**Background**

Chip factories move 300 mm wafers between tools in closed boxes, carried by overhead hoist, conveyor and hand. We need a front opening pod (FOUP): an unpowered, sealed box for 25 wafers, with a door that the tool's load port unlatches and takes away. Factories wash the pods and renew their wear parts.

**Goals**

- 30,000 a year, at a factory cost of 250 euros or less.
- Empty mass 5.5 kg at most; 470 mm wide at most over the side handles.
- Shut, it holds each wafer (128 g) with 1 to 3 N. Staff can see the wafers from behind.
- Each of two door keys turns 90° with at most 1.7 N m. The port pushes the door home with at most 200 N.
- Nitrogen, 20 to 100 l/min, reaches every wafer. The inside stays within 30 mbar of the room, and the gas ports close themselves.
- It takes a hoist lift of 250 N, and 80 N on each handle.
- Charge drains from wafer supports and hoist flange to the port's pins.

**Constraints** (mm, from the wafers' axis and the plane of the pin feet)

- SEMI E57: three pins 12 across, two at ±115 and 80 forward, one 120 behind; groove apex 14.5 up. Ports clamp through a 14 x 32 slot in the middle, or on a ledge 107 forward.
- SEMI E62: door 365 x 307, face 166 forward, middle 166.5 up; key slots 5.3 x 14 at ±129; two 9 mm pins on a diagonal, 70 across and 105 up or down from the middle.
- SEMI E47.1: wafer undersides from 44 up at pitch 10; 250 free between supports; hoist flange 142 square.
- Purge nozzles 20 across: supply at ±94, 141 behind; return at ±149, 120 forward.
- Type-code sockets at ±36 and ±58, 148 behind; glass radio tag 3.85 x 23.
- Washed at 60 °C, dried at 70 °C.
- The maker has milling, turning, plastics and rubber moulding, thermoforming, welding and clean assembly; suppliers offer sheet metal, springs, extrusions, filters and fasteners.

# The design

**What the loads say first**

- A full pod at the mass limit weighs 5.5 + 25 x 0.128 = 8.7 kg, or 85 N. The 250 N hoist load is about three times that.
- Holding 25 wafers with 3 N each pushes the pod back with 75 N, 151 mm above the groove apexes: 11.3 N m. Its weight resists with 85 N x 0.12 m = 10.2 N m about the rear pin. It would tip, so the base must give the port's clamps a firm hold.
- 30 mbar on the door is 0.365 x 0.307 m² x 3,000 Pa = 336 N, or 84 N on each of four bolts.

**Design decisions**

1. **A skin that no screw pierces.** The shell is one moulding in dissipative PC, open at the front. Flange, handles, base and shelves hang on rails or blind bosses, so no fastener can leak. Walls are 3.5 mm; 5 mm all round would add about 0.7 kg and break the mass limit. The amber PC rear window, 125 x 245 mm in view, is fused in flush, with a 5 mm stepped edge.

2. **PEEK only where wafers touch or parts rub.** Shelves moulded into the shell would save two columns and four pins, but the whole shell would then have to be PEEK, at ten times the price of PC or more. The cost aim rules that out. Two columns of dissipative PEEK filled with PTFE slide in behind rails instead, each held by two pins. They stand 1.2 mm off the wall, so that wash water runs out.

3. **Wafers that cannot rattle.** Against flat backstops, a wafer's rear edge would be held down only by friction and the wafer's weight of 1.3 N. Here the door's spring fingers push each one 2 mm back and 1.2 mm up into two V seats. The free finger tips stand 3.4 mm into the seated wafer's place; at 4.7 mm they would press a lone wafer with some 3.6 N, 0.6 N too much. When the door leaves, the wafer slides down to its pads.

4. **A quarter turn into 6 mm of bolt.** A crank pin that moves a bolt 6 mm one way in 90° must sit within 6 mm of the axis, where the 14 mm key goes in. A spiral lip at 25 to 31 mm radius leaves the middle free. Forks on two opposed arms straddle it, so it pushes and pulls without a return spring. With 40 N per arm and a friction of 0.3, the torque is 80 N x (3.8 + 0.3 x 31) mm = 1.05 N m, before the detent. At the shut end the spiral climbs 3.8/31 = 0.12, so a push on a bolt cannot turn it back while friction is higher. Cams are glass-filled PPS, arms PEEK: unlike plastics.

5. **Sealing 1.3 m of edge with a light push.** A solid cord at only 0.5 N/mm would need 655 N; the port has 200 N. A thin FKM lip folds against a flat shoulder inside the frame, with 1.7 mm of overlap. The bolts' noses, ramped 1.2 mm in 3.8 mm, draw the door in. Their pockets lie outside the seal. Eight acetal guides leave 0.25 mm a side between door and frame.

6. **Hanging from the roof.** A flange moulded onto the shell would trap the mould's upper slide under its rim, and screws would pierce the roof. The flange is its own PC part, slid under two hooked rails and locked by two pawls that drop 2.7 mm in front of catches. Taken as a 200 mm wide strip held at the walls, the roof sees 125 N x 122 mm / 645 mm³ = 24 MPa at 4.4 mm; at 3.5 mm it would be 37 MPa.

7. **Hands at the waist.** A grip that stands 51.5 mm out would make the pod 492 mm wide if it stood on the 389 mm front frame. On the narrower side walls the width is 421 mm. Each handle slides forward between converging rails, and a corner of its plate springs 2.8 mm over a catch.

8. **Standing on three pins.** A separate ribbed base plate carries three dissipative PEEK groove liners, the clamp slot and ledge, and the conveyor rails. Six screws enter blind bosses; three of these sit in slots and locate the plate. The hold-downs lie between ribs that reach 20 mm up.

9. **Gas for every wafer.** Blown straight from the floor, gas would take the easiest way out. Two towers spread it through porous strips and 24 slots each, one for every gap between wafers. All four ports use the same kind of grommet, cage, filter and umbrella valve; the valve sits on top of its seat in an inlet and underneath in an outlet. A duckbill would need a knife slit.

**How 30,000 a year are made**

- Shell: injection moulded round the window, with a long core out of the front and four outer slides. Floor, roof and walls have 0.6° of draft.
- Shelf columns, retainer, arms, liners: PEEK in hot tools, filled with PTFE for the columns. Shelves taper and draw sideways.
- Window, flange, handles, base, door chassis, cover, plugs, tag holder, cages: PC mouldings, the window's tool polished.
- Towers: PC halves, slots along the pull, welded ultrasonically.
- Cams in PPS; pins, guides and detents in acetal.
- Gasket, grommets, valves, tower seals: pressed FKM, parted off the sealing faces.
- Bought: 4.2 x 16 and 2.9 x 9.5 stainless screws, PTFE discs, porous PE strips, radio tag.

**Order of assembly**

1. Lay the window in the mould and mould the shell round it. Wash all parts.
2. Fit the tower seals. Weld each tower round its strip, plug it in leaning forward, and press its top peg into the rear wall.
3. Slide in the shelf columns and pin them.
4. Put liners, plugs and the tag in its holder on the base; screw the base on.
5. Load grommets with cage, valve and filter; push them up through the base.
6. Slide on flange and handles from behind.
7. Lay arms, detents and cams in the door; fit the cover with 12 screws.
8. Add gasket, retainer, four pins and eight guides. Test torque, leakage and port fit.

**Check against the brief**

- Cost: not costed; moulds, material and cycle times must be priced against the 250 euros. Sparing use of PEEK, one kind of pin for eight places and one set of cartridge parts for four ports serve it.
- Mass: met, 4.9 kg of 5.5. Width: met, 421 mm of 470.
- Wafer force: to be tested; estimated at 2.8 N for a lone wafer and 1.2 to 2.3 N in a full pod. Finger tips 4.7 mm in would give 3.6 N and 1.6 to 3.0 N. At 3.4 mm the fingers' arc is flatter and up to 6% stiffer, so a lone wafer gets 3.6 N x 3.4/4.7 x 1.06 = 2.8 N. On a rigid bar, two straight fingers would give 2 x 0.99 N/mm x 3.4 mm = 6.7 N. How far arc and bar soften that must be computed; over 3 N, the fingers must be thinned. Whether 1.2 N still lifts a wafer into its seats must be tested on the PTFE-filled columns.
- View from behind: met by the window, though the tag holder hides the middle of the two lowest wafers; over 30 mm of each shows on either side.
- Key torque: to be tested; 1.05 N m at 40 N per arm, without detent.
- Door push: to be tested; 75 N for wafers plus an estimated 65 N for the lip.
- Purge flow and closing: to be tested. Pressure: missed at 100 l/min by estimate. Each outlet passes 50 l/min through 42, 31, 26 and 28 mm² in turn, which costs some 36 mbar at a discharge coefficient of 0.7. Nose bore, cage holes and the gap round the valve must grow. Valves should open near 7 mbar; the filters' loss is unknown.
- Hoist 250 N: to be tested; the roof is calculated at 24 MPa.
- Handles 80 N: to be tested. The free corner may rise 1.7 mm, leaving 1.1 mm of catch.
- Charge: missed at the door's fingers; the rest is to be tested. Shelves, flange, shell, base and liners are dissipative; the door and its retainer are not. So the fingers, which carry the wafers' front edges when shut, cannot drain: a miss until retainer, chassis and latch arms are dissipative too.
- Pins, door, wafer levels, flange, nozzles, code sockets and tag: met as drawn, the levels only if wafers slide back to their pads. The free width is 268 mm between shelf tips and 251 mm at the V seats.
- Clamp slot and ledge: to be checked against the standard before steel is cut.
- Washing and drying: to be tested. Wear parts: cartridges and gasket pull out; removing the retainer's pressed pins must be tried.

Two more trade-offs remain. Wafers slide back to their pads only up to a friction of about 0.25. Dry PEEK can exceed that and leave a wafer off its level, so the columns are of a dissipative grade filled with PTFE. It costs more, and before release it must be tested on wafer edges for friction and particles. Glass in the cams may wear the PEEK arms, so latch life needs a test.

design.py (build123d, millimetres) builds the pieces and their assembly, and ends with product, the parts list, where each made piece names the folder of its shop programs. Its other words: bodies: what moves as one, the first standing still; joins: how the copies of a body hold; joints: a tree, each at 0 in the pose drawn; after: joints that move first; holds_by: the pair that keeps a setting, or hand, or load; loose: taken away before the rest moves; stops: copies that meet at the end of a range; followers: pushed along until they touch; order: each copy with the way it comes from, and how far; show: about six seconds of the product at work; pushed: stays until it is moved on; bends: pressed aside as the other moves; carries: the load of its use; yearly: how many are made in a year; spec: the ratings, loads, sizes and flows of such a product; turn: leaves its place by turning. Part 1 of 2:

FILE: design.py
"""Front opening unified pod (FOUP) for 25 wafers of 300 mm."""
from functools import cache
from math import hypot, radians, tan

from build123d import *


# The pod's origin lies on the wafers' axis, in the plane of the load port's pin feet.
FRONT, MID = -166, 166.5  # the door's face and middle, SEMI E62
DRAFT, SHUT_OFF = 0.6, 4  # the second where steel shuts on steel
SLOPE = tan(radians(DRAFT))
PEG_D, PRESS = 3, 0.1  # moulded pegs, and how far their ribs are crushed
SMALL_BOSS, SMALL_PILOT, SMALL_HOLE, SMALL_WELL = 6.2, 2.3, 3.4, 6.4  # for the 2.9 screws
ROOT = 1.5  # radius in the inside corners of walls
CUT = Mode.SUBTRACT

# Wafer slots, SEMI E47.1
WAFERS, PITCH, FIRST_WAFER, WAFER_T = 25, 10, 44, 0.775
LEVELS = [FIRST_WAFER + PITCH * i for i in range(WAFERS)]
SHELF_TIP, SHELF_FRONT, SHELF_REAR = 134, -80, 80
PAD_Y, PAD_H = 50, 0.5
# The closing door pushes each wafer 2 mm back and up into a V seat; it slides down again when the door leaves
BACKSTOP, BACKSTOP_R, BACKSTOP_W, SEAT_LIFT = Rot(0, 0, 32), 152, 8, 1.2
V_SEAT = [(0, -2.5), (1.5, -0.8), (1.5, 0), (0.7, 1.4), (0.7, 1.9), (1.2, 2.5), (1.2, 2.9), (0, 5.5)]  # out from the backstop, up from the pads

# A shelf column slides in behind two rails and stands off the wall, so that water runs out
SPINE_AT, SPINE_T, SPINE_FRONT = 7, 2.3, -103  # its face lies so far inside the shell's skin
RAIL_X, RAIL_Y, RAIL_T, RAIL_H, SKIRT_H, HEADROOM = 149.7, (-70, 24), 1.5, 5, 3, 0.5
STAND_OFFS = (-75, 17, 68)
LUG_AT, LUG_Z, LUG_T, LUG_H = (167.3, -117), (MID - 60, MID + 60), 1.6, 10  # two forked lugs at its front edge are pinned to blind bosses

# FOUP door, SEMI E62; in the door X runs across, Y up, Z in from the outer face
DOOR_W, DOOR_H, DOOR_R, DOOR_T, DOOR_WALL = 365, 307, 20, 25, 2.8
DOOR = Plane((0, FRONT, MID), (-1, 0, 0), (0, 1, 0))
SKIN = DOOR_T - DOOR_WALL
KEY_X, KEY_SLOT = 129, (5.3, 14)  # for the load port's latch keys
PORT_PIN, PIN_HOLE, PIN_DEPTH = (70, 105), 9.4, 12  # for its registration pins
RECESS_W, RECESS_H, RECESS_Z, BEVEL_W = 112, 265, 6.8, 136
STEP_W, STEP_H, STEP_Z = 54, 226, 16  # steps in the rim's bevel
NOTCH_X, NOTCH_W, NOTCH_Z, NOTCH_AT = 75, 12, 15, 2.4  # a notch for lugs on the sill: the door goes in one way up only
LEDGE, LIP_TOP, PANEL_AT = 22.5, 27, 13  # gasket; ..._AT is measured in from the door's edge
GROOVE_AT, GROOVE_W, GROOVE_H, BEAD_W = 10.1, 2.2, 4.5, 2.4
GUIDE_X, GUIDE_Y, GUIDE_Z, GUIDE_PAD = 158, 125, 7.5, (11, 4.6, 0.8)
GUIDE_FLAT, GUIDE_LEGS, GUIDE_LEG_W, GUIDE_LEG_T, GUIDE_BARB = 4, 6.4, 2.6, 0.8, 0.4

# Wafer retainer
RETAINER_Z, RETAINER_T, RETAINER_PIN, PIN_HEAD = 13, 1.8, (38, 126.8), 4.6
BAR_X, BAR_Z, BAR_EDGE = 46, 18, 55.5  # a side bar: inner face, ridge, and the foot of its slope
END_Y, END_T, END_Z, NUB_X, NUB_Y = 130, 1.5, 22.5, 47, 131.8  # end bars, and the three nubs on each
FINGER_Z, FINGER_W, FINGER_T = 21.2, 3.6, 1.5
TIP_X, TIP, TIP_V = 23.5, (5.4, 8, 6), 2.1  # wide, long, high; the wafers push the V's floor back 2 to 3 mm
TABS, TAB_T = [(-42, -8), (8, 42), (58, 92), (108, END_Y), (-92, -58), (-END_Y, -108)], 1.6
KEEL_X, SADDLES, SADDLE_TOE, KEY_AT, PIN_TIP = 50.4, (15, 45, 75), 5, 20, 7

# Latch, about its key's axis
THROW, TURN, LIP_R, LIP_T, RAMP_L, RAMP_H = 6, 90, 31, 2.4, 3.8, 1.2
CAM_Z, DISC_T, HUB_R, JOURNAL_R = 2.7, 2.3, 14, 11.5
STOP_R, STOP_L, LUG_W, LUG_ANGLE = 17, 8, 3, 135
ARM_Z, ARM_T, ARM_W, BOLT_W, ARM_GUIDES = 8.5, 3.5, 22, 44, (-108, -55, 55, 108)
DETENT_X, DETENT_SPAN, DETENT_T, DETENT_H, NOTCH = 16.5, 34, 1.3, 6, 1.4
COVER_T, POST_SEAT, WELL_Z = 2.5, 13, 11
POSTS = [(x, y) for x in (-32, 32) for y in (-125, 125)] + [(-32, -45), (32, 45)]
DOWEL_D, DOWEL_Y = 5, 125  # a dowel in the door's middle and a peg above it locate the cover

# Shell
WALL, ROOF_T, SIDE_X, HALF_H, EDGE_R, REAR, REAR_CROWN = 3.5, 4.4, 158.5, 139, 8, 168, 165
PLAN = [(174.5, -160, 0), (174, -110, 9), (SIDE_X + 92 * SLOPE, -92, 4), (SIDE_X - 33 * SLOPE, 33, 12),
        (138.5, 80, 8), (134, REAR, 20), (91, REAR, 10), (77, 158, 8)]  # x, y, radius
SIDE = Plane((SIDE_X, 0, MID), (-SLOPE, 1, 0), (1, SLOPE, 0))  # on the right wall: X to the rear, Y up, Z out
ROOF = Plane((0, 0, MID + HALF_H), (1, 0, 0), (0, SLOPE, 1))
FLOOR = Plane((0, 0, MID - HALF_H), (1, 0, 0), (0, SLOPE, -1))
FRAME_W, FRAME_D, SHOULDER = 12, 15.5, 25.3
TOP_RIBS, SIDE_RIBS = (0, 75, 130, 161), (0, 57, 115, 132)  # of the frame
ROOF_RIBS = [((-97, -45), (-109, 132), 2.6, 5), ((-103, -45), (-95, -45), 2.6, 5), ((102, -40), (107, 24), 2.6, 5), ((94, -40), (103, -40), 2.6, 5),
             ((104, -12), (108, -12), 2, 3), ((105, 4), (109, 4), 2, 3)]  # from, to, thick, high
ROOF_RIBS += [((s * a, b), (s * c, d), thick, high) for s in (1, -1)
              for a, b, c, d, thick, high in ((58, -53, 80, -53, 3, 6), (54, -30, 78, -30, 2, 1.5), (50.5, -50, 50.5, 50, 2.4, 3))]
FLOOR_PANEL, PANEL_DEPTH, REAR_RIB_L = [(81, -145), (71, 5)], 0.4, 22
SIDE_RIB, SIDE_RIB_H = (-84, 26), 0.6
WINDOW_W, WINDOW_H, WINDOW_R = 125, 245, 13
WINDOW_LAP = 5
HANDLE_HALF, HANDLE_WEDGE, HANDLE_RAIL = 54, 6.3, (-78, 30)
LIFT_RAIL_Y, LIFT_RAIL, LIFT_GUSSETS = -95, (-94, 31), (-68, -21, 25)

# Handle, on the plane SIDE; the left one mirrors the right
PLATE, PLATE_Z, PLATE_T = (-86, 35), 0.7, 3
BUTTON, BUTTON_PAD, BUTTON_HOLE = (-73, -27), (12, 14, 3), (5, 7)
HANDLE_BARB, FREE_CORNER = 2.8, 45  # the plate's lower front corner is free of its rail so far, and springs over a catch
GRIP, GRIP_R, GRIP_H = (-83, 31), (22, 24), 51.5  # seen from above: front and rear, their radii, height
GRIP_LINE, GRIP_BENDS = [(-92, 19), (-61, 19), (-1, -28), (40, -28)], (22, 60)  # its middle line, seen from the side
GRIP_SPAN, GRIP_EDGES, GRIP_D, GRIP_LEG = (-19.5, 17), (8, 6), 14, 9  # lower and upper edge, their radii; depth, and that of the front leg
GRIP_WALL, GRIP_SKIRT, GRIP_RIBS = 2.6, 4, (-17, -7, 0, 7, 15.5)
GRIP_CROSS, SCOOP_END, SCOOP_R = -42.5, 12, 10  # the five ribs run up to a cross rib; behind it two go on as the lips of a scoop
PLATE_TOP = Plane((0, 0, PLATE_Z + PLATE_T), (1, 0, 0), (0, SLOPE, 1))

# Robot flange, SEMI E47.1
FLANGE, FLANGE_Z, FLANGE_T, FLANGE_RIM, FLANGE_CORNER, FLANGE_RIB, CONE_D = 142, 331, 3, 8, 11, 2.4, 40
NOTCHES = [{-30: 5, 0: 5, 50: 5}, {-30: 5, 0: 5, 30: 13}, {0: 5, 50: 5}, {-30: 13, 0: 5}]  # place: depth, for front, right, rear and left
POCKET_X, POCKET_Y, POCKET_W, POCKET_L = 33, 32, 26, 36
HOOK_X, HOOK_W, HOOK_L, FOOT_Z = 31, 11, 105, MID + HALF_H + 3  # its seat on the roof
CATCH, PAWL_W, PAWL_T, PAWL_DROP = (25.5, 44), 8, 2.4, 3

# FOUP base, SEMI E57
BASE_Z, BASE_T, BASE_RIM, BASE_RIB = 1, 3, 9, 7
BASE = [(195, -150), (195, 93), (161, 93), (121, 130), (108, 162), (40, 162), (30, 178)]
BASE_RIBS = [((100, -50), (100, 122)), ((-1, -55), (85, -55)), ((45, 22), (100, 22)), ((-1, 75), (100, 75)), ((45, -118), (126, -118))]
WING_RIBS, WING_T, WING_H = [((193, 67.5), (100, 22)), ((184.5, -81), (100, -36))], 3.2, 5.5
WING_WALL, WING_WALL_R, WING_WALL_H = [(184.5, -143), (184.5, -12), (165, 7), (100, -2)], 14, 10  # it backs the conveyor rail, and sweeps in to the middle
WING_RINGS = [(163, -39, 27, 8), (158, -12, 13, 6), (171, 27, 14, 4), (144, 70, 16, 4)]  # x, y, d, height
WING_HOLES, WING_HOLE_D = [(161, 72), (185, 6)], 8
DRAINS, DRAIN_D = [(22, 48), (22, -38), (73, 48), (73, -15), (125, -18)], 5  # one in each closed cell
COUPLING_PINS, GROOVE_APEX, GROOVE_L = [(115, -80), (-115, -80), (0, 120)], 14.5, 52
LINER_T, LINER_PLAY, LINER_PEG_X, LINER_PEG_Z = 2, 0.2, 17, (15.3, 22.5)
# Retaining features for the load port's clamps, after SEMI E47.1, between deep ribs
CLAMP_SLOT, CLAMP_ROOM, HOOK_WINDOW, HOOK_LEDGE = (14, 32), 40, (40, 22), -107
BEAM_X, BEAM_Y, BEAM_T, BEAM_Z = 45, (-118, 105), 2.4, 20
SCREWS = [(s * x, y) for x, y in ((135, -32), (BEAM_X, BEAM_Y[0]), (BEAM_X, BEAM_Y[1])) for s in (1, -1)]
SCREW_SEAT, BOSS_Z, BOSS_D, PILOT_H = 9, 12, 8.6, 2.5
PILOTS = dict(zip(SCREWS, (0, 0, 90)))  # three of the shell's bosses locate the base in slots, which lie at these angles
PLUGS, PLUG_D, PLUG_H, RING, RING_AT = [(x, 148) for x in (-58, -36, 36, 58)], 12, 6, 0.1, 1.6
HOLDER_Y, HOLDER_Z, HOLDER_W, HOLDER_H = 170, 11, 46, 46
HOLDER_SCREW, HOLDER_SEAT, HOLDER_PILOT, TAG_D, TAG_L = 15, 8.5, 9, 3.85, 23
HOLDER_SCREWS = [(-HOLDER_SCREW, HOLDER_Y), (HOLDER_SCREW, HOLDER_Y)]

# Purge
INLETS, OUTLETS = [(-94, 141), (94, 141)], [(-149, -120), (149, -120)]
SOCKET_D, SOCKET_Z, CHAMBER_D, CHAMBER_Z, PORT_D, NOSE_D, ACCESS_D = 23, 6.6, 18, 6, 14, 20, 34
CAGE_H, CAGE_STEP, SEAT_Z, SEAT_T, FILTER_T = 14.5, 2.5, 8, 1.5, 1.5
VALVE_D, VALVE_T, VALVE_TOP, STEM_D, VALVE_PRESS, BEAD_Z, PORT_BEAD = 13.2, 0.8, 1.1, 2.4, 0.2, 14, 0.65
FILTER_Z = CHAMBER_Z + CAGE_H
INLET_Z = MID - HALF_H + WALL + INLETS[0][1] * SLOPE
TOWER_W, TOWER_Z, TOWER_FRONT, TOWER_BACK, TOWER_SLOT, FOOT_D = 26, (42, 286), 7.5, 15, (14, 3.6), 14
TOWER_WALL, SPIGOT_D, SEAL_H, SEAL_LIP, STRIP_W, STRIP_T = 2, 10.4, 8, 1.5, 20.6, 2
STAY_Z, STAY_L = 275, 7  # a peg on the tower's back, pressed into a socket on the rear wall
STRIP_Z = (TOWER_Z[0] + 4.3 - INLET_Z, TOWER_Z[1] - 2.5 - INLET_Z)

LEAN, ROLL, DOOR_AT = 10.5, 0.6, Vector(-144, -303, 154.85)


def mirrored(half):
    """Points of a right half, closed by the left one."""
    return [*half, *[(-x, *rest) for x, *rest in reversed(half)]]


def polygon(points):
    """A face; a third number rounds that corner."""
    with BuildSketch() as s:
        Polygon(*[at[:2] for at in points], align=None)
        for x, y, r in (at for at in points if len(at) == 3):
            fillet(s.vertices().sort_by_distance((x, y, 0))[0], r)
    return s.face()


def prism(points, plane, amount, taper=0, both=False):
    """A polygon on a plane, extruded along that plane's normal."""
    with BuildPart() as p:
        with BuildSketch(plane):
            add(polygon(points))
        extrude(amount=amount, dir=plane.z_dir, taper=taper, both=both)
    return p.part


def block(x, y, z):
    """A box from three ranges."""
    return Solid.make_box(x[1] - x[0], y[1] - y[0], z[1] - z[0], Plane((x[0], y[0], z[0])))


def turned(points):
    """A section (r, z) revolved about Z."""
    with BuildPart() as p:
        with BuildSketch(Plane.XZ):
            add(polygon(points))
        revolve(axis=Axis.Z)
    return p.part


def rod(d, z0, z1):
    return Solid.make_cylinder(d / 2, z1 - z0, Plane.XY.offset(z0))


def peg(d, z0, z1):
    """A drafted peg with its root at z0. Four sharp ribs crush in a peg_hole of the same d, and so don't split it."""
    r, neck = (d + PRESS) / 2, z1 - 0.8 * (1 if z1 > z0 else -1)
    with BuildPart() as p:
        with BuildSketch(Plane((0, 0, z0), (1, 0, 0), (0, 0, z1 - z0))):
            RegularPolygon(r + 0.06, 4)
            Circle(r - 0.25)
        extrude(amount=abs(z1 - z0), taper=DRAFT)
        add(turned([(0, z0), (r, z0), (r - abs(neck - z0) * SLOPE, neck), (r - 0.5, z1), (0, z1)]), mode=Mode.INTERSECT)
    return p.part


def peg_hole(d, z0, z1):
    """A drafted hole, d across at its mouth z0."""
    return boss(d - 2 * abs(z1 - z0) * SLOPE, z0, z1)


def oblong(d, play, z0, z1):
    """A drafted slot along X, d wide at z0."""
    with BuildPart() as p:
        with BuildSketch(Plane((0, 0, z0), (1, 0, 0), (0, 0, z1 - z0))):
            SlotCenterToCenter(play, d)
        extrude(amount=abs(z1 - z0), taper=DRAFT)
    return p.part


def boss(d, z0, z1):
    """A drafted round boss or core pin from z0, d across at its free end z1."""
    return turned([(0, z0), (d / 2 + abs(z1 - z0) * SLOPE, z0), (d / 2, z1), (0, z1)])


def rib(a, b, thick, z0, z1):
    """A drafted wall from a to b, with its root at z0."""
    a, b = Vector(a), Vector(b)
    with BuildPart() as p:
        with BuildSketch(Plane((a + b) / 2 + Vector(0, 0, z0), b - a, (0, 0, z1 - z0))):
            Rectangle((b - a).length, thick)
        extrude(amount=abs(z1 - z0), taper=DRAFT)
    return p.part


def rooted(part, side=-1, r=1):
    """A rib or boss with a fillet round its root, which is its lowest face (side 1: its highest)."""
    root = part.faces().sort_by(Axis((0, 0, 0), (0, 0, side)))[-1]
    box, z = root.bounding_box(), root.center().Z
    with BuildPart() as p:
        add([part, block((box.min.X - 2 * r, box.max.X + 2 * r), (box.min.Y - 2 * r, box.max.Y + 2 * r), sorted((z, z + side)))])
        wires = [w for f in p.faces().filter_by(Plane.XY) if abs(f.center().Z - z) < 0.01 for w in f.wires()]
        fillet([e for w in wires if w.bounding_box().size.X < box.size.X + r for e in w.edges()], r)
        split(bisect_by=Plane((0, 0, z), z_dir=(0, 0, -side)))
    return p.part


def door_outline(inset=0):
    with BuildSketch() as s:
        RectangleRounded(DOOR_W - 2 * inset, DOOR_H - 2 * inset, DOOR_R - inset)
    return s.face()


def round_door(section):
    """A section (in from the door's edge, Z) swept round the door."""
    with BuildPart() as p:
        with BuildSketch(Plane.XZ):
            add(polygon([(DOOR_W / 2 - at, *rest) for at, *rest in section]))
        sweep(path=door_outline().outer_wire())
    return p.part


# ---------------------------------------------------------------- shell
@cache
def plan(inset):
    """The shell seen from above, so far inside its skin."""
    with BuildSketch() as s:
        with BuildLine():
            right = Polyline(*[c[:2] for c in PLAN])
            mirror(right, Plane.YZ)
            for (x, y, _), crown in ((PLAN[0], None), (PLAN[-1], REAR_CROWN)):
                ThreePointArc((x, y), (0, crown), (-x, y)) if crown else Line((x, y), (-x, y))
        make_face()
        for x, y, r in PLAN[1:]:
            fillet([v for v in s.vertices() if hypot(abs(v.X) - x, v.Y - y) < 0.01], r)
        if inset:
            offset(amount=-inset)
    return s.face()


@cache
def body(inset):
    """The solid box, so far inside its skin; roof and floor close in to the rear."""
    with BuildPart() as p:
        extrude(plan(inset), 2 * MID, dir=(0, 0, 1))
        split(bisect_by=ROOF.offset(-inset * ROOF_T / WALL), keep=Keep.BOTTOM)
        split(bisect_by=FLOOR.offset(-inset), keep=Keep.BOTTOM)
        split(bisect_by=DOOR.offset(SHOULDER - inset))
        ends = p.faces().sort_by(Axis.Z)
        fillet([e for f in (ends[0], ends[-1]) for e in f.edges() if e.center().Y > FRONT + SHOULDER + 1], EDGE_R - inset)
    return p.part


@cache
def make_rear_window():
    """A piece of the curved rear wall, flush with both its faces, with a stepped edge that the shell is moulded round."""
    layers = []
    for lap, inside in ((0, WALL), (WINDOW_LAP, WALL / 2)):
        with BuildPart() as layer:
            with BuildSketch(DOOR.offset(REAR - FRONT)):
                RectangleRounded(WINDOW_W + 2 * lap, WINDOW_H + 2 * lap, WINDOW_R + lap)
            extrude(amount=-30)
            add(body(0), mode=Mode.INTERSECT)
            add(body(inside), mode=CUT)
        layers.append(layer.part)
    return layers[0] + layers[1]


def low_ribs(start, length):
    """One rib for each slot, along X."""
    with BuildPart() as p:
        with GridLocations(0, PITCH, 1, WAFERS):
            add(prism([(-1.8, 0), (1.8, 0), (1, SIDE_RIB_H), (-1, SIDE_RIB_H)], Plane.YZ.offset(start), length))
    return p.part


def clear_of_ends(gap, headroom=0):
    """All on the right that keeps a gap to floor and roof."""
    low = [(y, MID - HALF_H + WALL + gap + y * SLOPE) for y in (FRONT, REAR)]
    high = [(y, MID + HALF_H - ROOF_T - gap - headroom - y * SLOPE) for y in (REAR, FRONT)]
    return prism(low + high, Plane.YZ, DOOR_W / 2)


def rail_face(y, side):
    """A point on the outer (side 1) or inner face of the rails, which thicken to the rear."""
    return RAIL_X + side * (RAIL_T / 2 + (y - RAIL_Y[0]) * SLOPE), y


def column_rails():
    """On floor and roof; they run into the slanted wall."""
    outline = [rail_face(y, side) for y, side in ((RAIL_Y[0], -1), (RAIL_Y[0], 1), (SHELF_REAR, 1), (SHELF_REAR, -1))]
    return (prism(outline, Plane.XY, 2 * MID) - clear_of_ends(RAIL_H)) & body(WALL / 2)


@cache
def inside_column(out):
    """All inside the right column's face, moved out by so much. It follows the wall, and turns in at the backstop."""
    with BuildPart() as p:
        extrude(plan(SPINE_AT - out), 2 * MID, dir=(0, 0, 1))
        split(bisect_by=Plane(BACKSTOP * Plane.YZ.offset(BACKSTOP_R + out).location), keep=Keep.BOTTOM)
    return p.part


@cache
def spine():
    """The right column's wall. Its front edge flares with the shell, and so stiffens it."""
    with BuildPart() as p:
        add(inside_column(SPINE_T) - inside_column(0))
        add(prism([(100, SPINE_FRONT + 1), (170, SPINE_FRONT - 1), (170, REAR), (100, REAR)], Plane.XY, 2 * MID), mode=Mode.INTERSECT)
        split(bisect_by=Plane(BACKSTOP * Plane.ZX.offset(BACKSTOP_W / 2).location), keep=Keep.BOTTOM)
        add(clear_of_ends(RAIL_H, HEADROOM), mode=Mode.INTERSECT)
    return p.part


def column_lug():
    """A forked lug on a short arm."""
    x, y, back = LUG_AT[0], LUG_AT[1] - RETAINER_T, spine().bounding_box().max.X
    with BuildPart() as p:
        add(block((back - SPINE_T, back), (y, SPINE_FRONT + 2), (-LUG_H / 2, LUG_H / 2)))
        add(Pos(0, 0, -MID) * inside_column(SPINE_T), mode=Mode.INTERSECT)
        add(Plane.YZ.location * rib((y, 0), (y + LUG_T, 0), LUG_H, back, x + PIN_HEAD / 2))
        fork = mirrored([(PEG_D / 2 + 0.25, x - PEG_D / 2 - 0.4, 1), (PEG_D / 2 + 0.3, x + PIN_HEAD)])
        add(prism(fork, Plane.ZX.offset(y), LUG_T + 1, both=True), mode=CUT)
    return p.part


@cache
def make_right_shelves():
    top = -PAD_H
    with BuildPart() as shelf:
        add(prism([(SHELF_TIP, top - 0.3), (SIDE_X, top), (SIDE_X, top - 3), (SHELF_TIP, top - 1.9)], Plane.XZ, 100, both=True))
        for y in (-PAD_Y, PAD_Y):  # the wafer lies on two pads a side
            add(prism([(SHELF_TIP + 2, -1), (SIDE_X, -1), (SIDE_X, 0.18), (SHELF_TIP + 2, -0.06)], Plane.XZ.offset(y), 1, both=True))
        outline = [(SHELF_TIP, SHELF_FRONT + 17), (SIDE_X - 6, SHELF_FRONT + 1), (170, SHELF_FRONT + 1), (170, SHELF_REAR), (SHELF_TIP, SHELF_REAR)]
        add(prism(outline, Plane.XY, 9, both=True), mode=Mode.INTERSECT)
        add(Pos(0, 0, -MID) * inside_column(SPINE_T), mode=Mode.INTERSECT)
    with BuildPart() as seat:
        add(BACKSTOP * prism([(BACKSTOP_R - out, z) for out, z in V_SEAT], Plane.XZ.offset(-BACKSTOP_W / 2), 2 * BACKSTOP_W))
        split(bisect_by=Plane((SHELF_TIP, SHELF_REAR - 4, 0), z_dir=(0.1, 1, 0)))
    with BuildPart() as shoes:  # each end has a ledge that lies on a rail, and a skirt behind it
        ledge, skirt = [(RAIL_X - 0.6, y) for y in RAIL_Y], [(rail_face(y, 1)[0] + 0.1, y) for y in RAIL_Y]
        for face, gap, reach in ((ledge, RAIL_H, RAIL_H + SPINE_T), (skirt, RAIL_H - SKIRT_H, RAIL_H)):
            strip = prism([*face, (SIDE_X, RAIL_Y[1]), (SIDE_X, RAIL_Y[0])], Plane.XY, 2 * MID)
            add((strip & clear_of_ends(gap, HEADROOM)) - clear_of_ends(reach, HEADROOM))
        add(inside_column(SPINE_T), mode=Mode.INTERSECT)
    with BuildPart() as stand_offs:
        with Locations([(SIDE_X, y, z) for y in STAND_OFFS for z in (LEVELS[0], LEVELS[8], LEVELS[16], LEVELS[-1])]):
            Box(60, 6, SPINE_T)
        extrude(plan(WALL + 0.05) - plan(SPINE_AT - 1), 2 * MID, dir=(0, 0, 1), mode=Mode.INTERSECT)
    with BuildPart() as p:
        add([spine(), shoes.part, stand_offs.part, *[Pos(0, 0, z) * column_lug() for z in LUG_Z]])
        add(wash_slot(), mode=CUT)
        with Locations([(0, 0, z) for z in LEVELS]):
            add([shelf.part, seat.part])
    return p.part


def wash_slot():
    """An opening in the right column that lets wash water through."""
    front, rear, low, high = SHELF_FRONT + 16, -14, LEVELS[0] - 4.5, LEVELS[-1] + 6
    return prism([(front, low), (rear, low), (rear, high), (front, high)], Plane.YZ.offset(SIDE_X), -10, taper=-DRAFT)


@cache
def make_left_shelves():
    return make_right_shelves().mirror(Plane.YZ)


def hook_wedge(x0, x1, y0, y1, play=0):
    """The room under a roof hook, which narrows to the front."""
    top = lambda y: MID + HALF_H + 4 - play + y * SLOPE
    with BuildPart() as p:
        add(prism([(y0, MID + HALF_H - y0 * SLOPE), (y1, MID + HALF_H - y1 * SLOPE), (y1, top(y1)), (y0, top(y0))], Plane.YZ, x1))
        split(bisect_by=Plane((x0, 0, 0), z_dir=(1, SLOPE, 0)))
    return p.part


def side_features():
    """All that stands on the right wall, on the plane SIDE."""
    lean = Pos(0, HANDLE_HALF) * Rot(0, 0, HANDLE_WEDGE)
    with BuildPart() as rail:  # dovetail rail for the handle
        add(prism([(-4.1, 0), (-3.95, 10), (-1.6, 10), (-1.5, 6), (4.5, 0)], Plane.YZ.offset(HANDLE_RAIL[0]), HANDLE_RAIL[1] - HANDLE_RAIL[0]))
        add(rib((HANDLE_RAIL[0] - 15, 5), (HANDLE_RAIL[1] + 3, 5), 6, -1, 2.4))
        for x in (HANDLE_RAIL[0] + 9, sum(HANDLE_RAIL) / 2 + 4, HANDLE_RAIL[1] - 1.5):
            add(gusset(x, -2, 12, 10))
        split(bisect_by=Plane((0, 0.85, 0), z_dir=(0, 1, 1)))
    with BuildPart() as p:
        add(lean * rail.part)
        mirror(about=Plane.XZ)
        for y in (LIFT_RAIL_Y, LIFT_RAIL_Y - 5.5):  # rail for lifting forks
            add(rib((LIFT_RAIL[0], y), (LIFT_RAIL[1], y), 2.4, 0, 14))
        add(rib((LIFT_RAIL[1], LIFT_RAIL_Y - 7), (LIFT_RAIL[1], LIFT_RAIL_Y + 22), 2.4, -1, 9))
        add(rib((LIFT_RAIL[1] - 2, LIFT_RAIL_Y + 22), (LIFT_RAIL[1] + 3, LIFT_RAIL_Y + 22), 2, -1, 11))
        add([gusset(x, LIFT_RAIL_Y, 16, 13) for x in LIFT_GUSSETS])
        add(low_ribs(SIDE_RIB[0], SIDE_RIB[1] - SIDE_RIB[0]))
        x, y, high = BUTTON[0] - BUTTON_HOLE[0] / 2 + 0.2, BUTTON[1], PLATE_Z + HANDLE_BARB  # ramped catch for the handle
        add(prism([(x, -1), (x, high), (x + 1, high), (x + BUTTON_HOLE[0] - 0.4, 0.3), (x + BUTTON_HOLE[0] - 0.4, -1)], Plane.XZ.offset(-y), BUTTON_HOLE[1] / 2 - 0.6, both=True))
    return p.part


def gusset(x, y, reach, high):
    with BuildPart() as p:
        add(rib((x, y), (x, y + reach), 2.2, 0, high))
        split(bisect_by=Plane((x, y + reach, 2), z_dir=(0, high - 2, reach - 1)), keep=Keep.BOTTOM)
    return p.part


def bolt_pockets():
    # The pockets run through the frame's wall, outside the seal
    with BuildPart() as p:
        with GridLocations(2 * KEY_X, DOOR_H + FRAME_W, 2, 2):
            add(block((-BOLT_W / 2 - 1.5, BOLT_W / 2 + 1.5), (-FRAME_W / 2 - 1, FRAME_W / 2 + 1), (ARM_Z - 0.05, ARM_Z + ARM_T + 0.4)))
    return p.part


def door_frame():
    """The ribbed frame with its chamfered mouth, sealing shoulder and four bolt pockets, in the door's coordinates."""
    out, wall = -FRAME_W, -4
    with BuildPart() as p:
        add(round_door([(-1, 2.5), (-2.2, 0), (out, 0), (out, 2.8), (wall, 3, ROOT), (wall, FRAME_D - 3, ROOT), (out, FRAME_D - 2.8), (out, FRAME_D - 0.2),
                        (wall, FRAME_D, ROOT), (wall, SHOULDER + 3.1, 3), (15, SHOULDER + 3.5), (15, SHOULDER), (-0.7, SHOULDER, ROOT)]))
        corner = Vector(DOOR_W / 2 - DOOR_R, DOOR_H / 2 - DOOR_R)
        roots = [((s * x, t * DOOR_H / 2), (0, t)) for x in TOP_RIBS for s in {1, -1 if x else 1} for t in (1, -1)]
        roots += [((t * DOOR_W / 2, s * y), (t, 0)) for y in SIDE_RIBS for s in {1, -1 if y else 1} for t in (1, -1)]
        roots += [((s * (corner.X + DOOR_R / 2 ** 0.5), t * (corner.Y + DOOR_R / 2 ** 0.5)), (s, t)) for s in (1, -1) for t in (1, -1)]
        with Locations([Plane(at, (0, 0, 1), way) for at, way in roots]):
            add(rib((1.5, 0), (FRAME_D - 1.5, 0), 2, 3, FRAME_W - 0.3))
        add(bolt_pockets(), mode=CUT)
        with Locations((NOTCH_X, -DOOR_H / 2)), GridLocations(NOTCH_W - 5, 0, 2, 1):  # lugs for the door's notch
            add(rib((0, -2), (0, NOTCH_AT - 0.35), 2.4, SHOULDER + 1, NOTCH_Z + 0.3))
    return p.part


def port_socket(y):
    """The socket under the floor for a grommet, with a ring that seats the filter."""
    under, ring = MID - HALF_H + y * SLOPE, FILTER_Z + FILTER_T
    r, bore, seat = SOCKET_D / 2, PORT_D / 2, CHAMBER_D / 2
    return turned([(r + 0.1, SOCKET_Z + 1.5), (r + 0.8, SOCKET_Z), (r + 2.4, SOCKET_Z), (r + 2.6, under + 1), (bore - 0.05, under + 1), (bore + 0.05, ring),
                   (seat, ring), (seat + 0.1, under - 0.3), (r - 0.1, under - 0.3)])


def port_holes():
    """A bore for each tower, and three vents over each outlet."""
    return [*[Pos(at) * boss(PORT_D, FILTER_Z, INLET_Z + 1) for at in INLETS],
            *[Pos(at) * place * boss(4.2, FILTER_Z, INLET_Z) for at in OUTLETS for place in PolarLocations(3.9, 3, 60)]]


def floor_panel():
    """A shallow field in the floor."""
    return prism([(x, -y) for x, y in mirrored(FLOOR_PANEL)], FLOOR.offset(PANEL_DEPTH - WALL), -2)


def screw_boss(y):
    """Blind, so that no screw pierces the floor."""
    under, r = MID - HALF_H + y * SLOPE, BOSS_D / 2
    with BuildPart() as p:
        add(turned([(0, BOSS_Z), (r - 0.4, BOSS_Z), (r, BOSS_Z + 0.4), (r + 0.18, under + 1), (0, under + 1)]))
        add(boss(3.3, BOSS_Z, under), mode=CUT)
    return p.part


@cache
def make_shell():
    roof = MID + HALF_H
    corner, post = (Vector(*c[:2], MID) for c in PLAN[4:6])
    with BuildPart() as right:
        add(SIDE.location * side_features())
        add(Plane(corner, post - corner, (post - corner).cross(Vector(0, 0, 1))).location * low_ribs(-3, REAR_RIB_L))
        with BuildPart(mode=Mode.PRIVATE) as hook:  # hooked rail for the flange
            add(rib((HOOK_X + HOOK_W / 2, -HOOK_L / 2), (HOOK_X + HOOK_W / 2, HOOK_L / 2), HOOK_W, roof - 1.5, roof + 7.3))
            add(hook_wedge(HOOK_X + 3.5, HOOK_X + HOOK_W + 1, -POCKET_Y - POCKET_L / 2 + 0.9, HOOK_L), mode=CUT)
        add(hook.part)
        with BuildPart(mode=Mode.PRIVATE) as catch:  # for the flange's pawl
            with Locations(CATCH):
                add([rib((-PAWL_W / 2, 1.2), (PAWL_W / 2, 1.2), 2.4, roof - 1.5, FOOT_Z - 0.3), rib((0, 1), (0, 12), 2.4, roof - 1.5, FOOT_Z - 0.3)])
            split(bisect_by=Plane((0, CATCH[1] + 3, FOOT_Z - 0.3), z_dir=(0, 0.4, 1)), keep=Keep.BOTTOM)
        add(catch.part)
    with BuildPart() as stay:  # socket for a tower's peg
        add(boss(PEG_D + 4.4, INLETS[0][1] - REAR + WALL / 2, -TOWER_BACK))
        add(peg_hole(PEG_D, -TOWER_BACK, -TOWER_BACK - STAY_L - 0.8), mode=CUT)
    with BuildPart() as socket:  # for a shelf column's pin, tied to the wall
        add(Pos(2, 0) * oblong(PEG_D + 3.8, 4, -20, 0))
        add(peg_hole(PEG_D, 0, PIN_TIP - RETAINER_Z - 0.3), mode=CUT)
    with BuildPart() as p:
        add([body(0), DOOR.location * door_frame()])
        fillet([e for e in p.edges(Select.NEW) if e.center().Y > FRONT + SHOULDER + 3], ROOT)
        add([right.part, right.part.mirror(Plane.YZ),
             *[ROOF.location * rib(a, b, thick, -1, high) for a, b, thick, high in ROOF_RIBS],
             *[Pos(at) * screw_boss(at[1]) for at in SCREWS], *[Pos(at) * port_socket(at[1]) for at in INLETS + OUTLETS]])
        add([body(WALL), floor_panel(), make_rear_window(), *port_holes()], mode=CUT)
        inside = [column_rails(), *[Pos(*LUG_AT, z) * Rot(90, 0, 0) * socket.part & body(WALL / 2) for z in LUG_Z]]
        add([*inside, *[part.mirror(Plane.YZ) for part in inside], *[Pos(x, y, STAY_Z) * Rot(90, 0, 0) * stay.part for x, y in INLETS]])
    return p.part


# ---------------------------------------------------------------- flange, handles, base
def pocket(grow, z0, z1):
    """One of the flange's pockets, grown by a wall."""
    return prism([(x * (POCKET_W / 2 + grow), y * (POCKET_L / 2 + grow), ROOT + grow / 3) for x, y in ((1, 1), (-1, 1), (-1, -1), (1, -1))],
                 Plane((0, 0, z0), (1, 0, 0), (0, 0, -1)), z0 - z1, DRAFT)


def flange_hollows(bottom):
    """The four pockets, and the cone that centres the hoist."""
    top = FLANGE_Z + FLANGE_T
    with BuildPart() as p:
        with GridLocations(2 * POCKET_X, 2 * POCKET_Y, 2, 2):
            add(pocket(0, top, bottom))
        near, far, kink = POCKET_Y - POCKET_L / 2 + 0.2, POCKET_Y + POCKET_L / 2 - 0.2, FOOT_Z + 6
        lean = (kink - bottom) * tan(radians(SHUT_OFF))  # beside the roof hooks the pockets' ends are open, and lean
        for s in (1, -1):
            for y, out in ((near, -1), (far, 1)):
                add(prism([(s * (y - out * lean), bottom), (s * (y + out), bottom), (s * (y + out), kink), (s * y, kink)], Plane.YZ, FLANGE, both=True), mode=CUT)
        add(turned([(0, top - 14.5), (2, top - 14.5), (CONE_D / 2, top + 3.5), (0, top + 3.5)]))
    return p.part


def pawl(wider=0, low=0, high=PAWL_T):
    """A strut in the right rear pocket that drops in front of the roof's catch. A push on it presses it down onto the roof."""
    root, tip = POCKET_Y - POCKET_L / 2, CATCH[1] - 0.2
    line = [(root - 1, FOOT_Z), (root + 1, FOOT_Z), (tip - 2, FOOT_Z - PAWL_DROP), (tip + wider, FOOT_Z - PAWL_DROP)]
    section = [(y, z + low) for y, z in line] + [(y, z + high) for y, z in reversed(line)]
    return prism(section, Plane.YZ.offset(CATCH[0]), PAWL_W / 2 + wider, both=True)


@cache
def make_flange():
    half, top, foot = FLANGE / 2, FLANGE_Z + FLANGE_T, FOOT_Z
    edge = []
    for side, notches in enumerate(NOTCHES):
        points = [(FLANGE_CORNER - half, -half)]
        for at, deep in notches.items():
            points += [(at - 7, -half), (at - 2, deep - half), (at + 2, deep - half), (at + 7, -half)]
        edge += [Vector(q).rotate(Axis.Z, 90 * side) for q in points + [(half - FLANGE_CORNER, -half)]]
    inner, outer, near, far = POCKET_X - POCKET_W / 2, POCKET_X + POCKET_W / 2, POCKET_Y - POCKET_L / 2, POCKET_Y + POCKET_L / 2
    with BuildPart() as p:
        with BuildSketch(Plane.XY.offset(FLANGE_Z)):
            Polygon(*edge, align=None)
        extrude(amount=FLANGE_RIM, taper=DRAFT)
        with BuildSketch(Plane.XY.offset(FLANGE_Z + FLANGE_RIM)):
            Polygon(*edge, align=None)
            offset(amount=-FLANGE_RIB, kind=Kind.INTERSECTION)
        extrude(amount=FLANGE_T - FLANGE_RIM, taper=DRAFT, mode=CUT)
        fillet(p.faces().filter_by(Plane.XY).sort_by(Axis.Z)[1].edges(), 1)
        with GridLocations(2 * POCKET_X, 2 * POCKET_Y, 2, 2):
            add(rooted(pocket(2.6, FLANGE_Z, foot - 6), 1, ROOT))
        for s in (1, -1):
            x, y = s * (outer + FLANGE_RIB / 2), s * (far + FLANGE_RIB / 2)
            add(rooted(rib((-inner, y), (inner, y), FLANGE_RIB, FLANGE_Z, foot), 1))
            add(rooted(rib((x, -near), (x, near), FLANGE_RIB, FLANGE_Z, foot + 2), 1))
        add([rib((x, -far), (x, -far - 6), FLANGE_RIB, FLANGE_Z, foot + 4) for x in (-10, 10)])
        add(turned([(0, top - 17), (2.8, top - 17), (CONE_D / 2 - 1.5, top - 1), (CONE_D / 2 + 3, top - 1), (CONE_D / 2 + 3, top), (CONE_D / 2 + 1.5, top, 1), (CONE_D / 2 + 1.4, top + 3.5), (0, top + 3.5)]))
        add(flange_hollows(foot - 7), mode=CUT)
        add(rib((-16, far - 4), (16, far - 4), 6, top, FLANGE_Z), mode=CUT)  # slot behind the cone, and a stud before it
        with Locations((0, -27)):
            add(boss(7, top, top + 2))
            add(boss(3.4, top + 2, top - 1), mode=CUT)
        split(bisect_by=ROOF)
        tunnel = mirrored([(outer - 0.6, foot - 9), (outer - 0.8, foot + 5), (HOOK_X - 0.6, foot + 5), (HOOK_X - 0.8, foot)])  # for the roof hooks
        add(prism(tunnel, Plane.XZ, half, both=True), mode=CUT)
        # Ledges that slide under the roof hooks
        right = [pawl(), *[hook_wedge(HOOK_X + 3.7, outer + 1, y + 1, y + POCKET_L - 1, 0.15) for y in (-far, near)]]
        add(right + [part.mirror(Plane.YZ) for part in right])
    return p.part


def grip_band(low, high, taper=DRAFT):
    """A strip that follows the grip's S curve, between two heights over its middle line, which hold half way out from the plate."""
    grow = GRIP_H / 2 * tan(radians(taper))
    with BuildPart() as p:
        with BuildSketch(Plane.XY.offset(PLATE_Z + 1)):
            with BuildLine():
                for h in (low - grow, high + grow):
                    FilletPolyline(*[(x, y + h) for x, y in GRIP_LINE], radius=GRIP_BENDS)
                for x, y in (GRIP_LINE[0], GRIP_LINE[-1]):
                    Line((x, y + low - grow), (x, y + high + grow))
            make_face()
        extrude(amount=GRIP_H, dir=(0, 0, 1), taper=taper)
    return p.part


def grip_arch(inset, taper=0):
    """The grip seen from above, so far inside its outside at the height of its rear end. With a taper it narrows upward."""
    start = -2 * HANDLE_HALF
    inset -= (GRIP_LINE[-1][1] - start) * tan(radians(taper))
    front, rear, crown = GRIP[0] + max(inset + GRIP_LEG - GRIP_D, min(inset, 0)), GRIP[1] - inset, GRIP_H - inset
    section = [(front - 1, -5), (rear + 1, -5), (rear - 2, crown, GRIP_R[1] - inset), (front + 3, crown, GRIP_R[0] - inset / 2)]
    with BuildPart() as p:
        with BuildSketch(Plane.XZ.offset(-start)):
            add(polygon(section))
        extrude(amount=-2 * start, dir=(0, 1, 0), taper=taper)
    return p.part


def finger_room():
    return grip_arch(GRIP_D, -DRAFT)


def scoop_side(grow):
    """The scoop seen from above; grown by a wall, it is drafted both ways for the slides."""
    front, rear, floor = GRIP_CROSS + GRIP_WALL / 2 - grow, SCOOP_END + grow, GRIP_H - GRIP_D + GRIP_WALL - grow
    section = [(front, floor, 4 + grow), (rear, floor, SCOOP_R + grow), (rear + 0.5, GRIP_H + 5), (front - 0.5, GRIP_H + 5)]
    return prism(section, Plane.XZ.offset(-GRIP_LINE[-1][1]), HANDLE_HALF, taper=DRAFT if grow else 0, both=True)


def grip_side(side, start, inset):
    """All above (side 1) or below the grip's rear, from so far off its middle line, and so far inside its outside."""
    with BuildPart() as p:
        add(grip_arch(inset, -side * DRAFT) & grip_band(*sorted((side * start, side * 3 * HANDLE_HALF)), 0))
        split(bisect_by=Plane((GRIP_CROSS + GRIP_WALL / 2, 0, 0), z_dir=(1, side * SLOPE, 0)))
        split(bisect_by=Plane((0, 0, PLATE_Z + PLATE_T + 2), z_dir=(0, side * SLOPE, 1)))
    return p.part


def grip_groove(side, grow=0):
    """It cores the grip's rear from above (side 1) or below, between skirt and web and round the scoop."""
    lip = GRIP_RIBS[3] + GRIP_WALL / 2 - grow
    with BuildPart() as p:
        add(grip_side(side, GRIP_WALL / 2 - grow, GRIP_SKIRT - grow))
        add([grip_arch(GRIP_D - GRIP_WALL - 0.5 + grow, side * DRAFT), scoop_side(GRIP_WALL - grow) & grip_band(-lip, lip, 0)], mode=CUT)
        if not grow:
            floor = [e for f in p.faces() if f.normal_at().Y * side < -0.5 for e in f.edges()]
            fillet([e for e in floor if floor.count(e) == 1], 1.2)
    return p.part


def button_hole():
    (x, y), (long, wide) = BUTTON, BUTTON_HOLE
    return rib((x - long / 2, y), (x + long / 2, y), wide, PLATE_Z, PLATE_Z + PLATE_T + BUTTON_PAD[2])


@cache
def make_right_handle():
    top, half = PLATE_Z + PLATE_T, GRIP_WALL / 2
    with BuildPart() as slots:
        add([grip_band(a + half, b - half, -DRAFT) for a, b in zip(GRIP_RIBS, GRIP_RIBS[1:])])
        split(bisect_by=Plane((GRIP_CROSS - half, 0, GRIP_H), z_dir=(-1, 0, SLOPE)))
        add(grip_arch(GRIP_D - GRIP_WALL, -DRAFT), mode=CUT)
        fillet([e for e in slots.edges(Select.NEW) if e.bounding_box().size.Z > GRIP_H / 3], 1)
    with BuildPart() as scoop:
        add(scoop_side(0))
        add(grip_band(GRIP_RIBS[1] + half, GRIP_RIBS[3] - half, -DRAFT), mode=Mode.INTERSECT)
        fillet([e for e in scoop.edges().group_by(Axis.Z)[0] if e.bounding_box().size.X > 1], 1.2)
    with BuildPart() as grip:
        add(grip_band(*GRIP_SPAN) & grip_arch(0))
        for end, r in zip((0, -1), GRIP_EDGES):  # each fillet runs on round both legs
            crown = grip.faces().filter_by(Plane.XY).sort_by(Axis.Z)[-1]
            fillet(crown.edges().filter_by(lambda e: e.length > 40 and e.bounding_box().size.X > 1).sort_by(Axis.Y)[end], r)
        add([slots.part, scoop.part, finger_room(), grip_groove(1), grip_groove(-1)], mode=CUT)
    with BuildPart() as p:
        add(rib((PLATE[0], 0), (PLATE[1], 0), 3 * HANDLE_HALF, PLATE_Z, top + 1))
        split(bisect_by=PLATE_TOP, keep=Keep.BOTTOM)
        edges = [Plane((0, s * HANDLE_HALF, PLATE_Z), z_dir=Vector(0, s, 1).rotate(Axis.Z, s * HANDLE_WEDGE)) for s in (1, -1)]
        free = Plane(edges[1].origin + Vector(PLATE[0] + FREE_CORNER, 0).rotate(Axis.Z, -HANDLE_WEDGE), z_dir=edges[1].z_dir.rotate(Axis.Z, -2.5))
        for edge in (*edges, free):  # dovetail edges
            split(bisect_by=edge, keep=Keep.BOTTOM)
        (x, y), (long, wide, high) = BUTTON, BUTTON_PAD  # a hook in its hole lifts the corner off the catch
        add([grip.part, rib((x - long / 2, y), (x + long / 2, y), wide, top - 1, top + high)])
        plate = p.faces().filter_by(PLATE_TOP).sort_by(SortBy.AREA)[-1]
        fillet([e for foot in plate.inner_wires() for e in foot.edges()], 1)
        add(button_hole(), mode=CUT)
    return p.part


@cache
def make_left_handle():
    return make_right_handle().mirror(Plane.XZ)


def tent(grow, play=0):
    """A 90 degree V groove along X, grown by a wall; with play at its ends and at the edges of its mouth."""
    high, long = GROOVE_APEX + grow * 2 ** 0.5 - BASE_Z, GROOVE_L / 2 + grow + play
    with BuildPart() as p:
        add(prism([(-high, BASE_Z), (high, BASE_Z), (0, BASE_Z + high)], Plane.YZ, long + 1, both=True))
        add(rib((-long, 0), (long, 0), 2 * (GROOVE_APEX - BASE_Z + grow + play + 0.1), BASE_Z, BASE_Z + high + 1), mode=Mode.INTERSECT)
        if grow >= LINER_T:
            fillet([e for e in p.edges() if e.bounding_box().size.Z > high / 2], 1)
    return p.part


@cache
def make_groove_liner():
    """Two pegs on its ridge are pressed into the base plate; the pod's weight seats its flanks there."""
    with BuildPart() as p:
        add(tent(LINER_T) - tent(0))
        with GridLocations(2 * LINER_PEG_X, 0, 2, 1):
            add(peg(PEG_D, *LINER_PEG_Z))
    return p.part


def wing_wall(z0, z1):
    with BuildPart() as p:
        with BuildSketch(Plane.XY.offset(z0)):
            with BuildLine():
                FilletPolyline(*WING_WALL, radius=WING_WALL_R)
                offset(amount=WING_T / 2)
            make_face()
        extrude(amount=z1 - z0, dir=(0, 0, 1), taper=DRAFT)
    return p.part


def base_ribs():
    """The ribs, wall and rings of the right half."""
    top = BASE_Z + BASE_T
    parts = [*[rib(a, b, 2, top, BASE_Z + BASE_RIB) for a, b in BASE_RIBS], *[rib(a, b, WING_T, top, top + WING_H) for a, b in WING_RIBS],
             wing_wall(top, top + WING_WALL_H), rib((BEAM_X, BEAM_Y[0] + 6), (BEAM_X, BEAM_Y[1] - 6), BEAM_T, top, BEAM_Z),
             *[Pos(x, y) * (boss(d, top, top + high) - boss(d - 2 * WING_T, top + high, top)) for x, y, d, high in WING_RINGS]]
    return [rooted(part) for part in parts]

@cache
def make_base_plate():
    top, rim, seat = BASE_Z + BASE_T, BASE_Z + BASE_RIM, BASE_Z + PLUG_H
    outline, right = polygon(mirrored([(x, y, 7) for x, y in BASE])), base_ribs()
    pegs, peg_z = [place * Pos(x, 0) for place in LINERS for x in (-LINER_PEG_X, LINER_PEG_X)], (LINER_PEG_Z[0], LINER_PEG_Z[1] + 0.3)
    drains = [*[(*at, DRAIN_D) for at in DRAINS], *[(*at, WING_HOLE_D) for at in WING_HOLES], *[(x, y, d / 2 - 2.5) for x, y, d, _ in WING_RINGS]]
    (slot_w, slot_l), (window_w, window_l) = CLAMP_SLOT, HOOK_WINDOW
    with BuildPart() as p:
        extrude(Pos(0, 0, BASE_Z) * outline, BASE_RIM, dir=(0, 0, 1), taper=DRAFT)
        extrude(Pos(0, 0, rim) * offset(outline, -2.8, mode=Mode.PRIVATE), BASE_RIM - BASE_T, dir=(0, 0, -1), taper=DRAFT, mode=CUT)
        fillet(p.faces().filter_by(Plane.XY).sort_by(Axis.Z)[1].edges(), ROOT)
        add(prism(mirrored([(DOOR_W / 2 - 3, BASE_Z + BASE_RIB), (DOOR_W / 2, rim)]), Plane.XZ.offset(140), 20), mode=CUT)
        add([*right, *[part.mirror(Plane.YZ) for part in right],
             *[rooted(rib((-x, y), (x, y), BEAM_T, top, BEAM_Z)) for x, y in ((BEAM_X - 6, BEAM_Y[0]), (BEAM_X, -CLAMP_ROOM / 2), (BEAM_X, CLAMP_ROOM / 2))]])
        add([*[place * rooted(split(tent(LINER_T + 2.6), Plane.XY.offset(top), mode=Mode.PRIVATE)) for place in LINERS], *[place * boss(PEG_D + 3.6, *peg_z) for place in pegs],
             *[Pos(at) * rooted(boss(BOSS_D + 5.4, top, BOSS_Z + PILOT_H * (at in PILOTS))) for at in SCREWS],
             *[Pos(at) * rooted(boss(PLUG_D + 5, top, rim)) for at in PLUGS],
             *[Pos(at) * boss(SMALL_WELL + 4.6, top - 1, HOLDER_Z) for at in HOLDER_SCREWS],
             rib((-TAG_D, HOLDER_Y), (TAG_D, HOLDER_Y), 2.2, top - 1, HOLDER_Z)])  # shuts the tag in
        add([*[place * tent(LINER_T, LINER_PLAY) for place in LINERS], *[place * peg_hole(PEG_D, *peg_z) for place in pegs],
             Rot(0, 0, 90) * oblong(slot_w, slot_l - slot_w, top, BASE_Z),  # the middle clamp's T head passes this slot and turns
             rib((0, HOOK_LEDGE), (0, HOOK_LEDGE + window_l), window_w, top, BASE_Z),  # the front clamp's hook rises here and rides up the ledge
             prism([(HOOK_LEDGE + 1, top - 1.8), (HOOK_LEDGE + 1, top), (HOOK_LEDGE - 2, top)], Plane.YZ, window_w / 2 - 1, both=True),
             *[Pos(at) * boss(ACCESS_D, rim, BASE_Z) for at in INLETS + OUTLETS],  # the cartridges come out through these
             *[Pos(x, y) * boss(d, top + 0.5, BASE_Z) for x, y, d in mirrored(drains)]], mode=CUT)
        add([*[Pos(at) * (boss(9.5, BASE_Z, SCREW_SEAT) + boss(5, SCREW_SEAT, BOSS_Z)) for at in SCREWS],
             *[Pos(at) * Rot(0, 0, angle) * oblong(BOSS_D + 0.2, 1.2, BOSS_Z + PILOT_H, BOSS_Z) for at, angle in PILOTS.items()],
             *[Pos(at) * (boss(SMALL_WELL, BASE_Z, HOLDER_SEAT) + boss(SMALL_HOLE, HOLDER_SEAT, HOLDER_Z)) for at in HOLDER_SCREWS],
             *[Pos(at) * (peg_hole(PLUG_D, BASE_Z, seat) + boss(PLUG_D + 3 * RING, seat - RING_AT - 0.2, seat)) for at in PLUGS],
             *[Pos(at) * boss(PLUG_D - 5, seat, rim) for at in PLUGS]], mode=CUT)  # to push a plug out
    return p.part


@cache
def make_coding_plug():
    """A thin cup, whose ring springs into a groove."""
    r, ring, neck = (PLUG_D + PRESS) / 2, PLUG_D / 2 + RING, PLUG_H - RING_AT
    with BuildPart() as p:
        add(turned([(0, 0), (r, 0), (r - neck * SLOPE, neck), (ring, neck + 0.2), (ring, neck + 0.5), (r - 0.45, PLUG_H), (0, PLUG_H)]))
        add(boss(PLUG_D - 3.2, PLUG_H, 1.5), mode=CUT)
    return p.part


@cache
def make_tag_holder():
    """A plate behind the window with a socket for the tag, screwed on from below."""
    with BuildPart() as p:
        add([rib((-HOLDER_W / 2, 0), (HOLDER_W / 2, 0), 3.4, 0, HOLDER_H), boss(TAG_D + 3.4, 0, TAG_L + 2)])
        with GridLocations(2 * HOLDER_SCREW, 0, 2, 1):
            add(rib((0, 0), (0, REAR_CROWN - 0.2 - HOLDER_Y), 2.2, 0, HOLDER_H))  # lean on the window under a knock
            add(boss(SMALL_BOSS, 0, HOLDER_PILOT + 2))
            add(boss(SMALL_PILOT, 0, HOLDER_PILOT), mode=CUT)
        add(boss(TAG_D + 0.1, 0, TAG_L + 0.2), mode=CUT)
    return p.part


def make_tag():
    with BuildPart() as p:
        add(rod(TAG_D, 0, TAG_L))
        fillet(p.edges().filter_by(GeomType.CIRCLE), 1.5)
    return p.part


def make_screw():
    """Pan-head screw for plastics, 4.2 x 16."""
    return turned([(0, -16), (0.4, -16), (2.1, -12.6), (2.1, 0), (4, 0), (4, 2), (2.6, 3.5), (0, 3.5)])


def make_small_screw():
    """Pan-head screw for plastics, 2.9 x 9.5."""
    return turned([(0, -9.5), (0.3, -9.5), (1.45, -7.2), (1.45, 0), (2.75, 0), (2.75, 1.4), (1.8, 2.4), (0, 2.4)])


# ---------------------------------------------------------------- purge
@cache
def make_grommet():
    """A cup round the cage and filter. One bead seals and holds it in the socket; it is pulled out by the lip of its nose."""
    r, bore, nose, top = SOCKET_D / 2 - 0.3, CHAMBER_D / 2 - 0.15, NOSE_D / 2, FILTER_Z + FILTER_T
    lip = [(3, BASE_Z), (nose, BASE_Z), (nose, BASE_Z + 1.2), (nose - 1.2, BASE_Z + 1.6), (nose - 1.2, BASE_Z + BASE_T)]
    flange = [(r + 2.6, BASE_Z + BASE_T), (r + 2.6, SOCKET_Z), (r, SOCKET_Z)]
    bead = [(r, BEAD_Z - 1.2), (r + PORT_BEAD, BEAD_Z - 0.3), (r + PORT_BEAD, BEAD_Z + 0.3), (r, BEAD_Z + 1.8)]
    relief = [(bore, CHAMBER_Z + CAGE_STEP + 2), (bore + 1, CHAMBER_Z + CAGE_STEP + 1), (bore + 1, CHAMBER_Z)]  # clears the cage's gate
    return turned([*lip, *flange, *bead, (r, top - 1), (r - 0.6, top), (bore, top), *relief, (3, CHAMBER_Z)])


@cache
def make_check_valve():
    """An umbrella of 65 Shore A whose rim presses on the cage's seat; some 7 mbar from its stem's side lift it."""
    # A duckbill would need a knife slit; this valve shuts as moulded
    r, stem, under = VALVE_D / 2, STEM_D / 2 + 0.2, VALVE_TOP - VALVE_T
    bulb = [(0, -SEAT_T - 2.5), (stem - 0.7, -SEAT_T - 2.5), (stem + 0.4, -SEAT_T - 0.5), (stem + 0.4, -SEAT_T), (stem, -SEAT_T), (stem, 0)]
    skirt = [(stem + 0.3, 0), (stem + 0.3, under), (r - 0.8, under), (r - 0.3, -VALVE_PRESS), (r, -VALVE_PRESS), (r, VALVE_TOP), (stem + 0.3, VALVE_TOP), (0, 1.6)]
    return turned(bulb + skirt)


@cache
def make_valve_cage():
    """A sleeve with the valve's seat across its middle. The valve sits on top in an inlet, and underneath in an outlet."""
    r, bore, under = CHAMBER_D / 2, CHAMBER_D / 2 - 1.8, SEAT_Z - SEAT_T
    with BuildPart() as p:
        add(turned([(bore, 0), (r - 0.6, 0), (r - 0.55, CAGE_STEP), (r, CAGE_STEP), (r - 0.13, CAGE_H), (bore + 0.07, CAGE_H), (bore, SEAT_Z),
                    (STEM_D / 2, SEAT_Z), (STEM_D / 2, under), (bore - 0.07, under)]))
        with PolarLocations(3.9, 5):
            add(boss(2.8, under, SEAT_Z), mode=CUT)
    return p.part
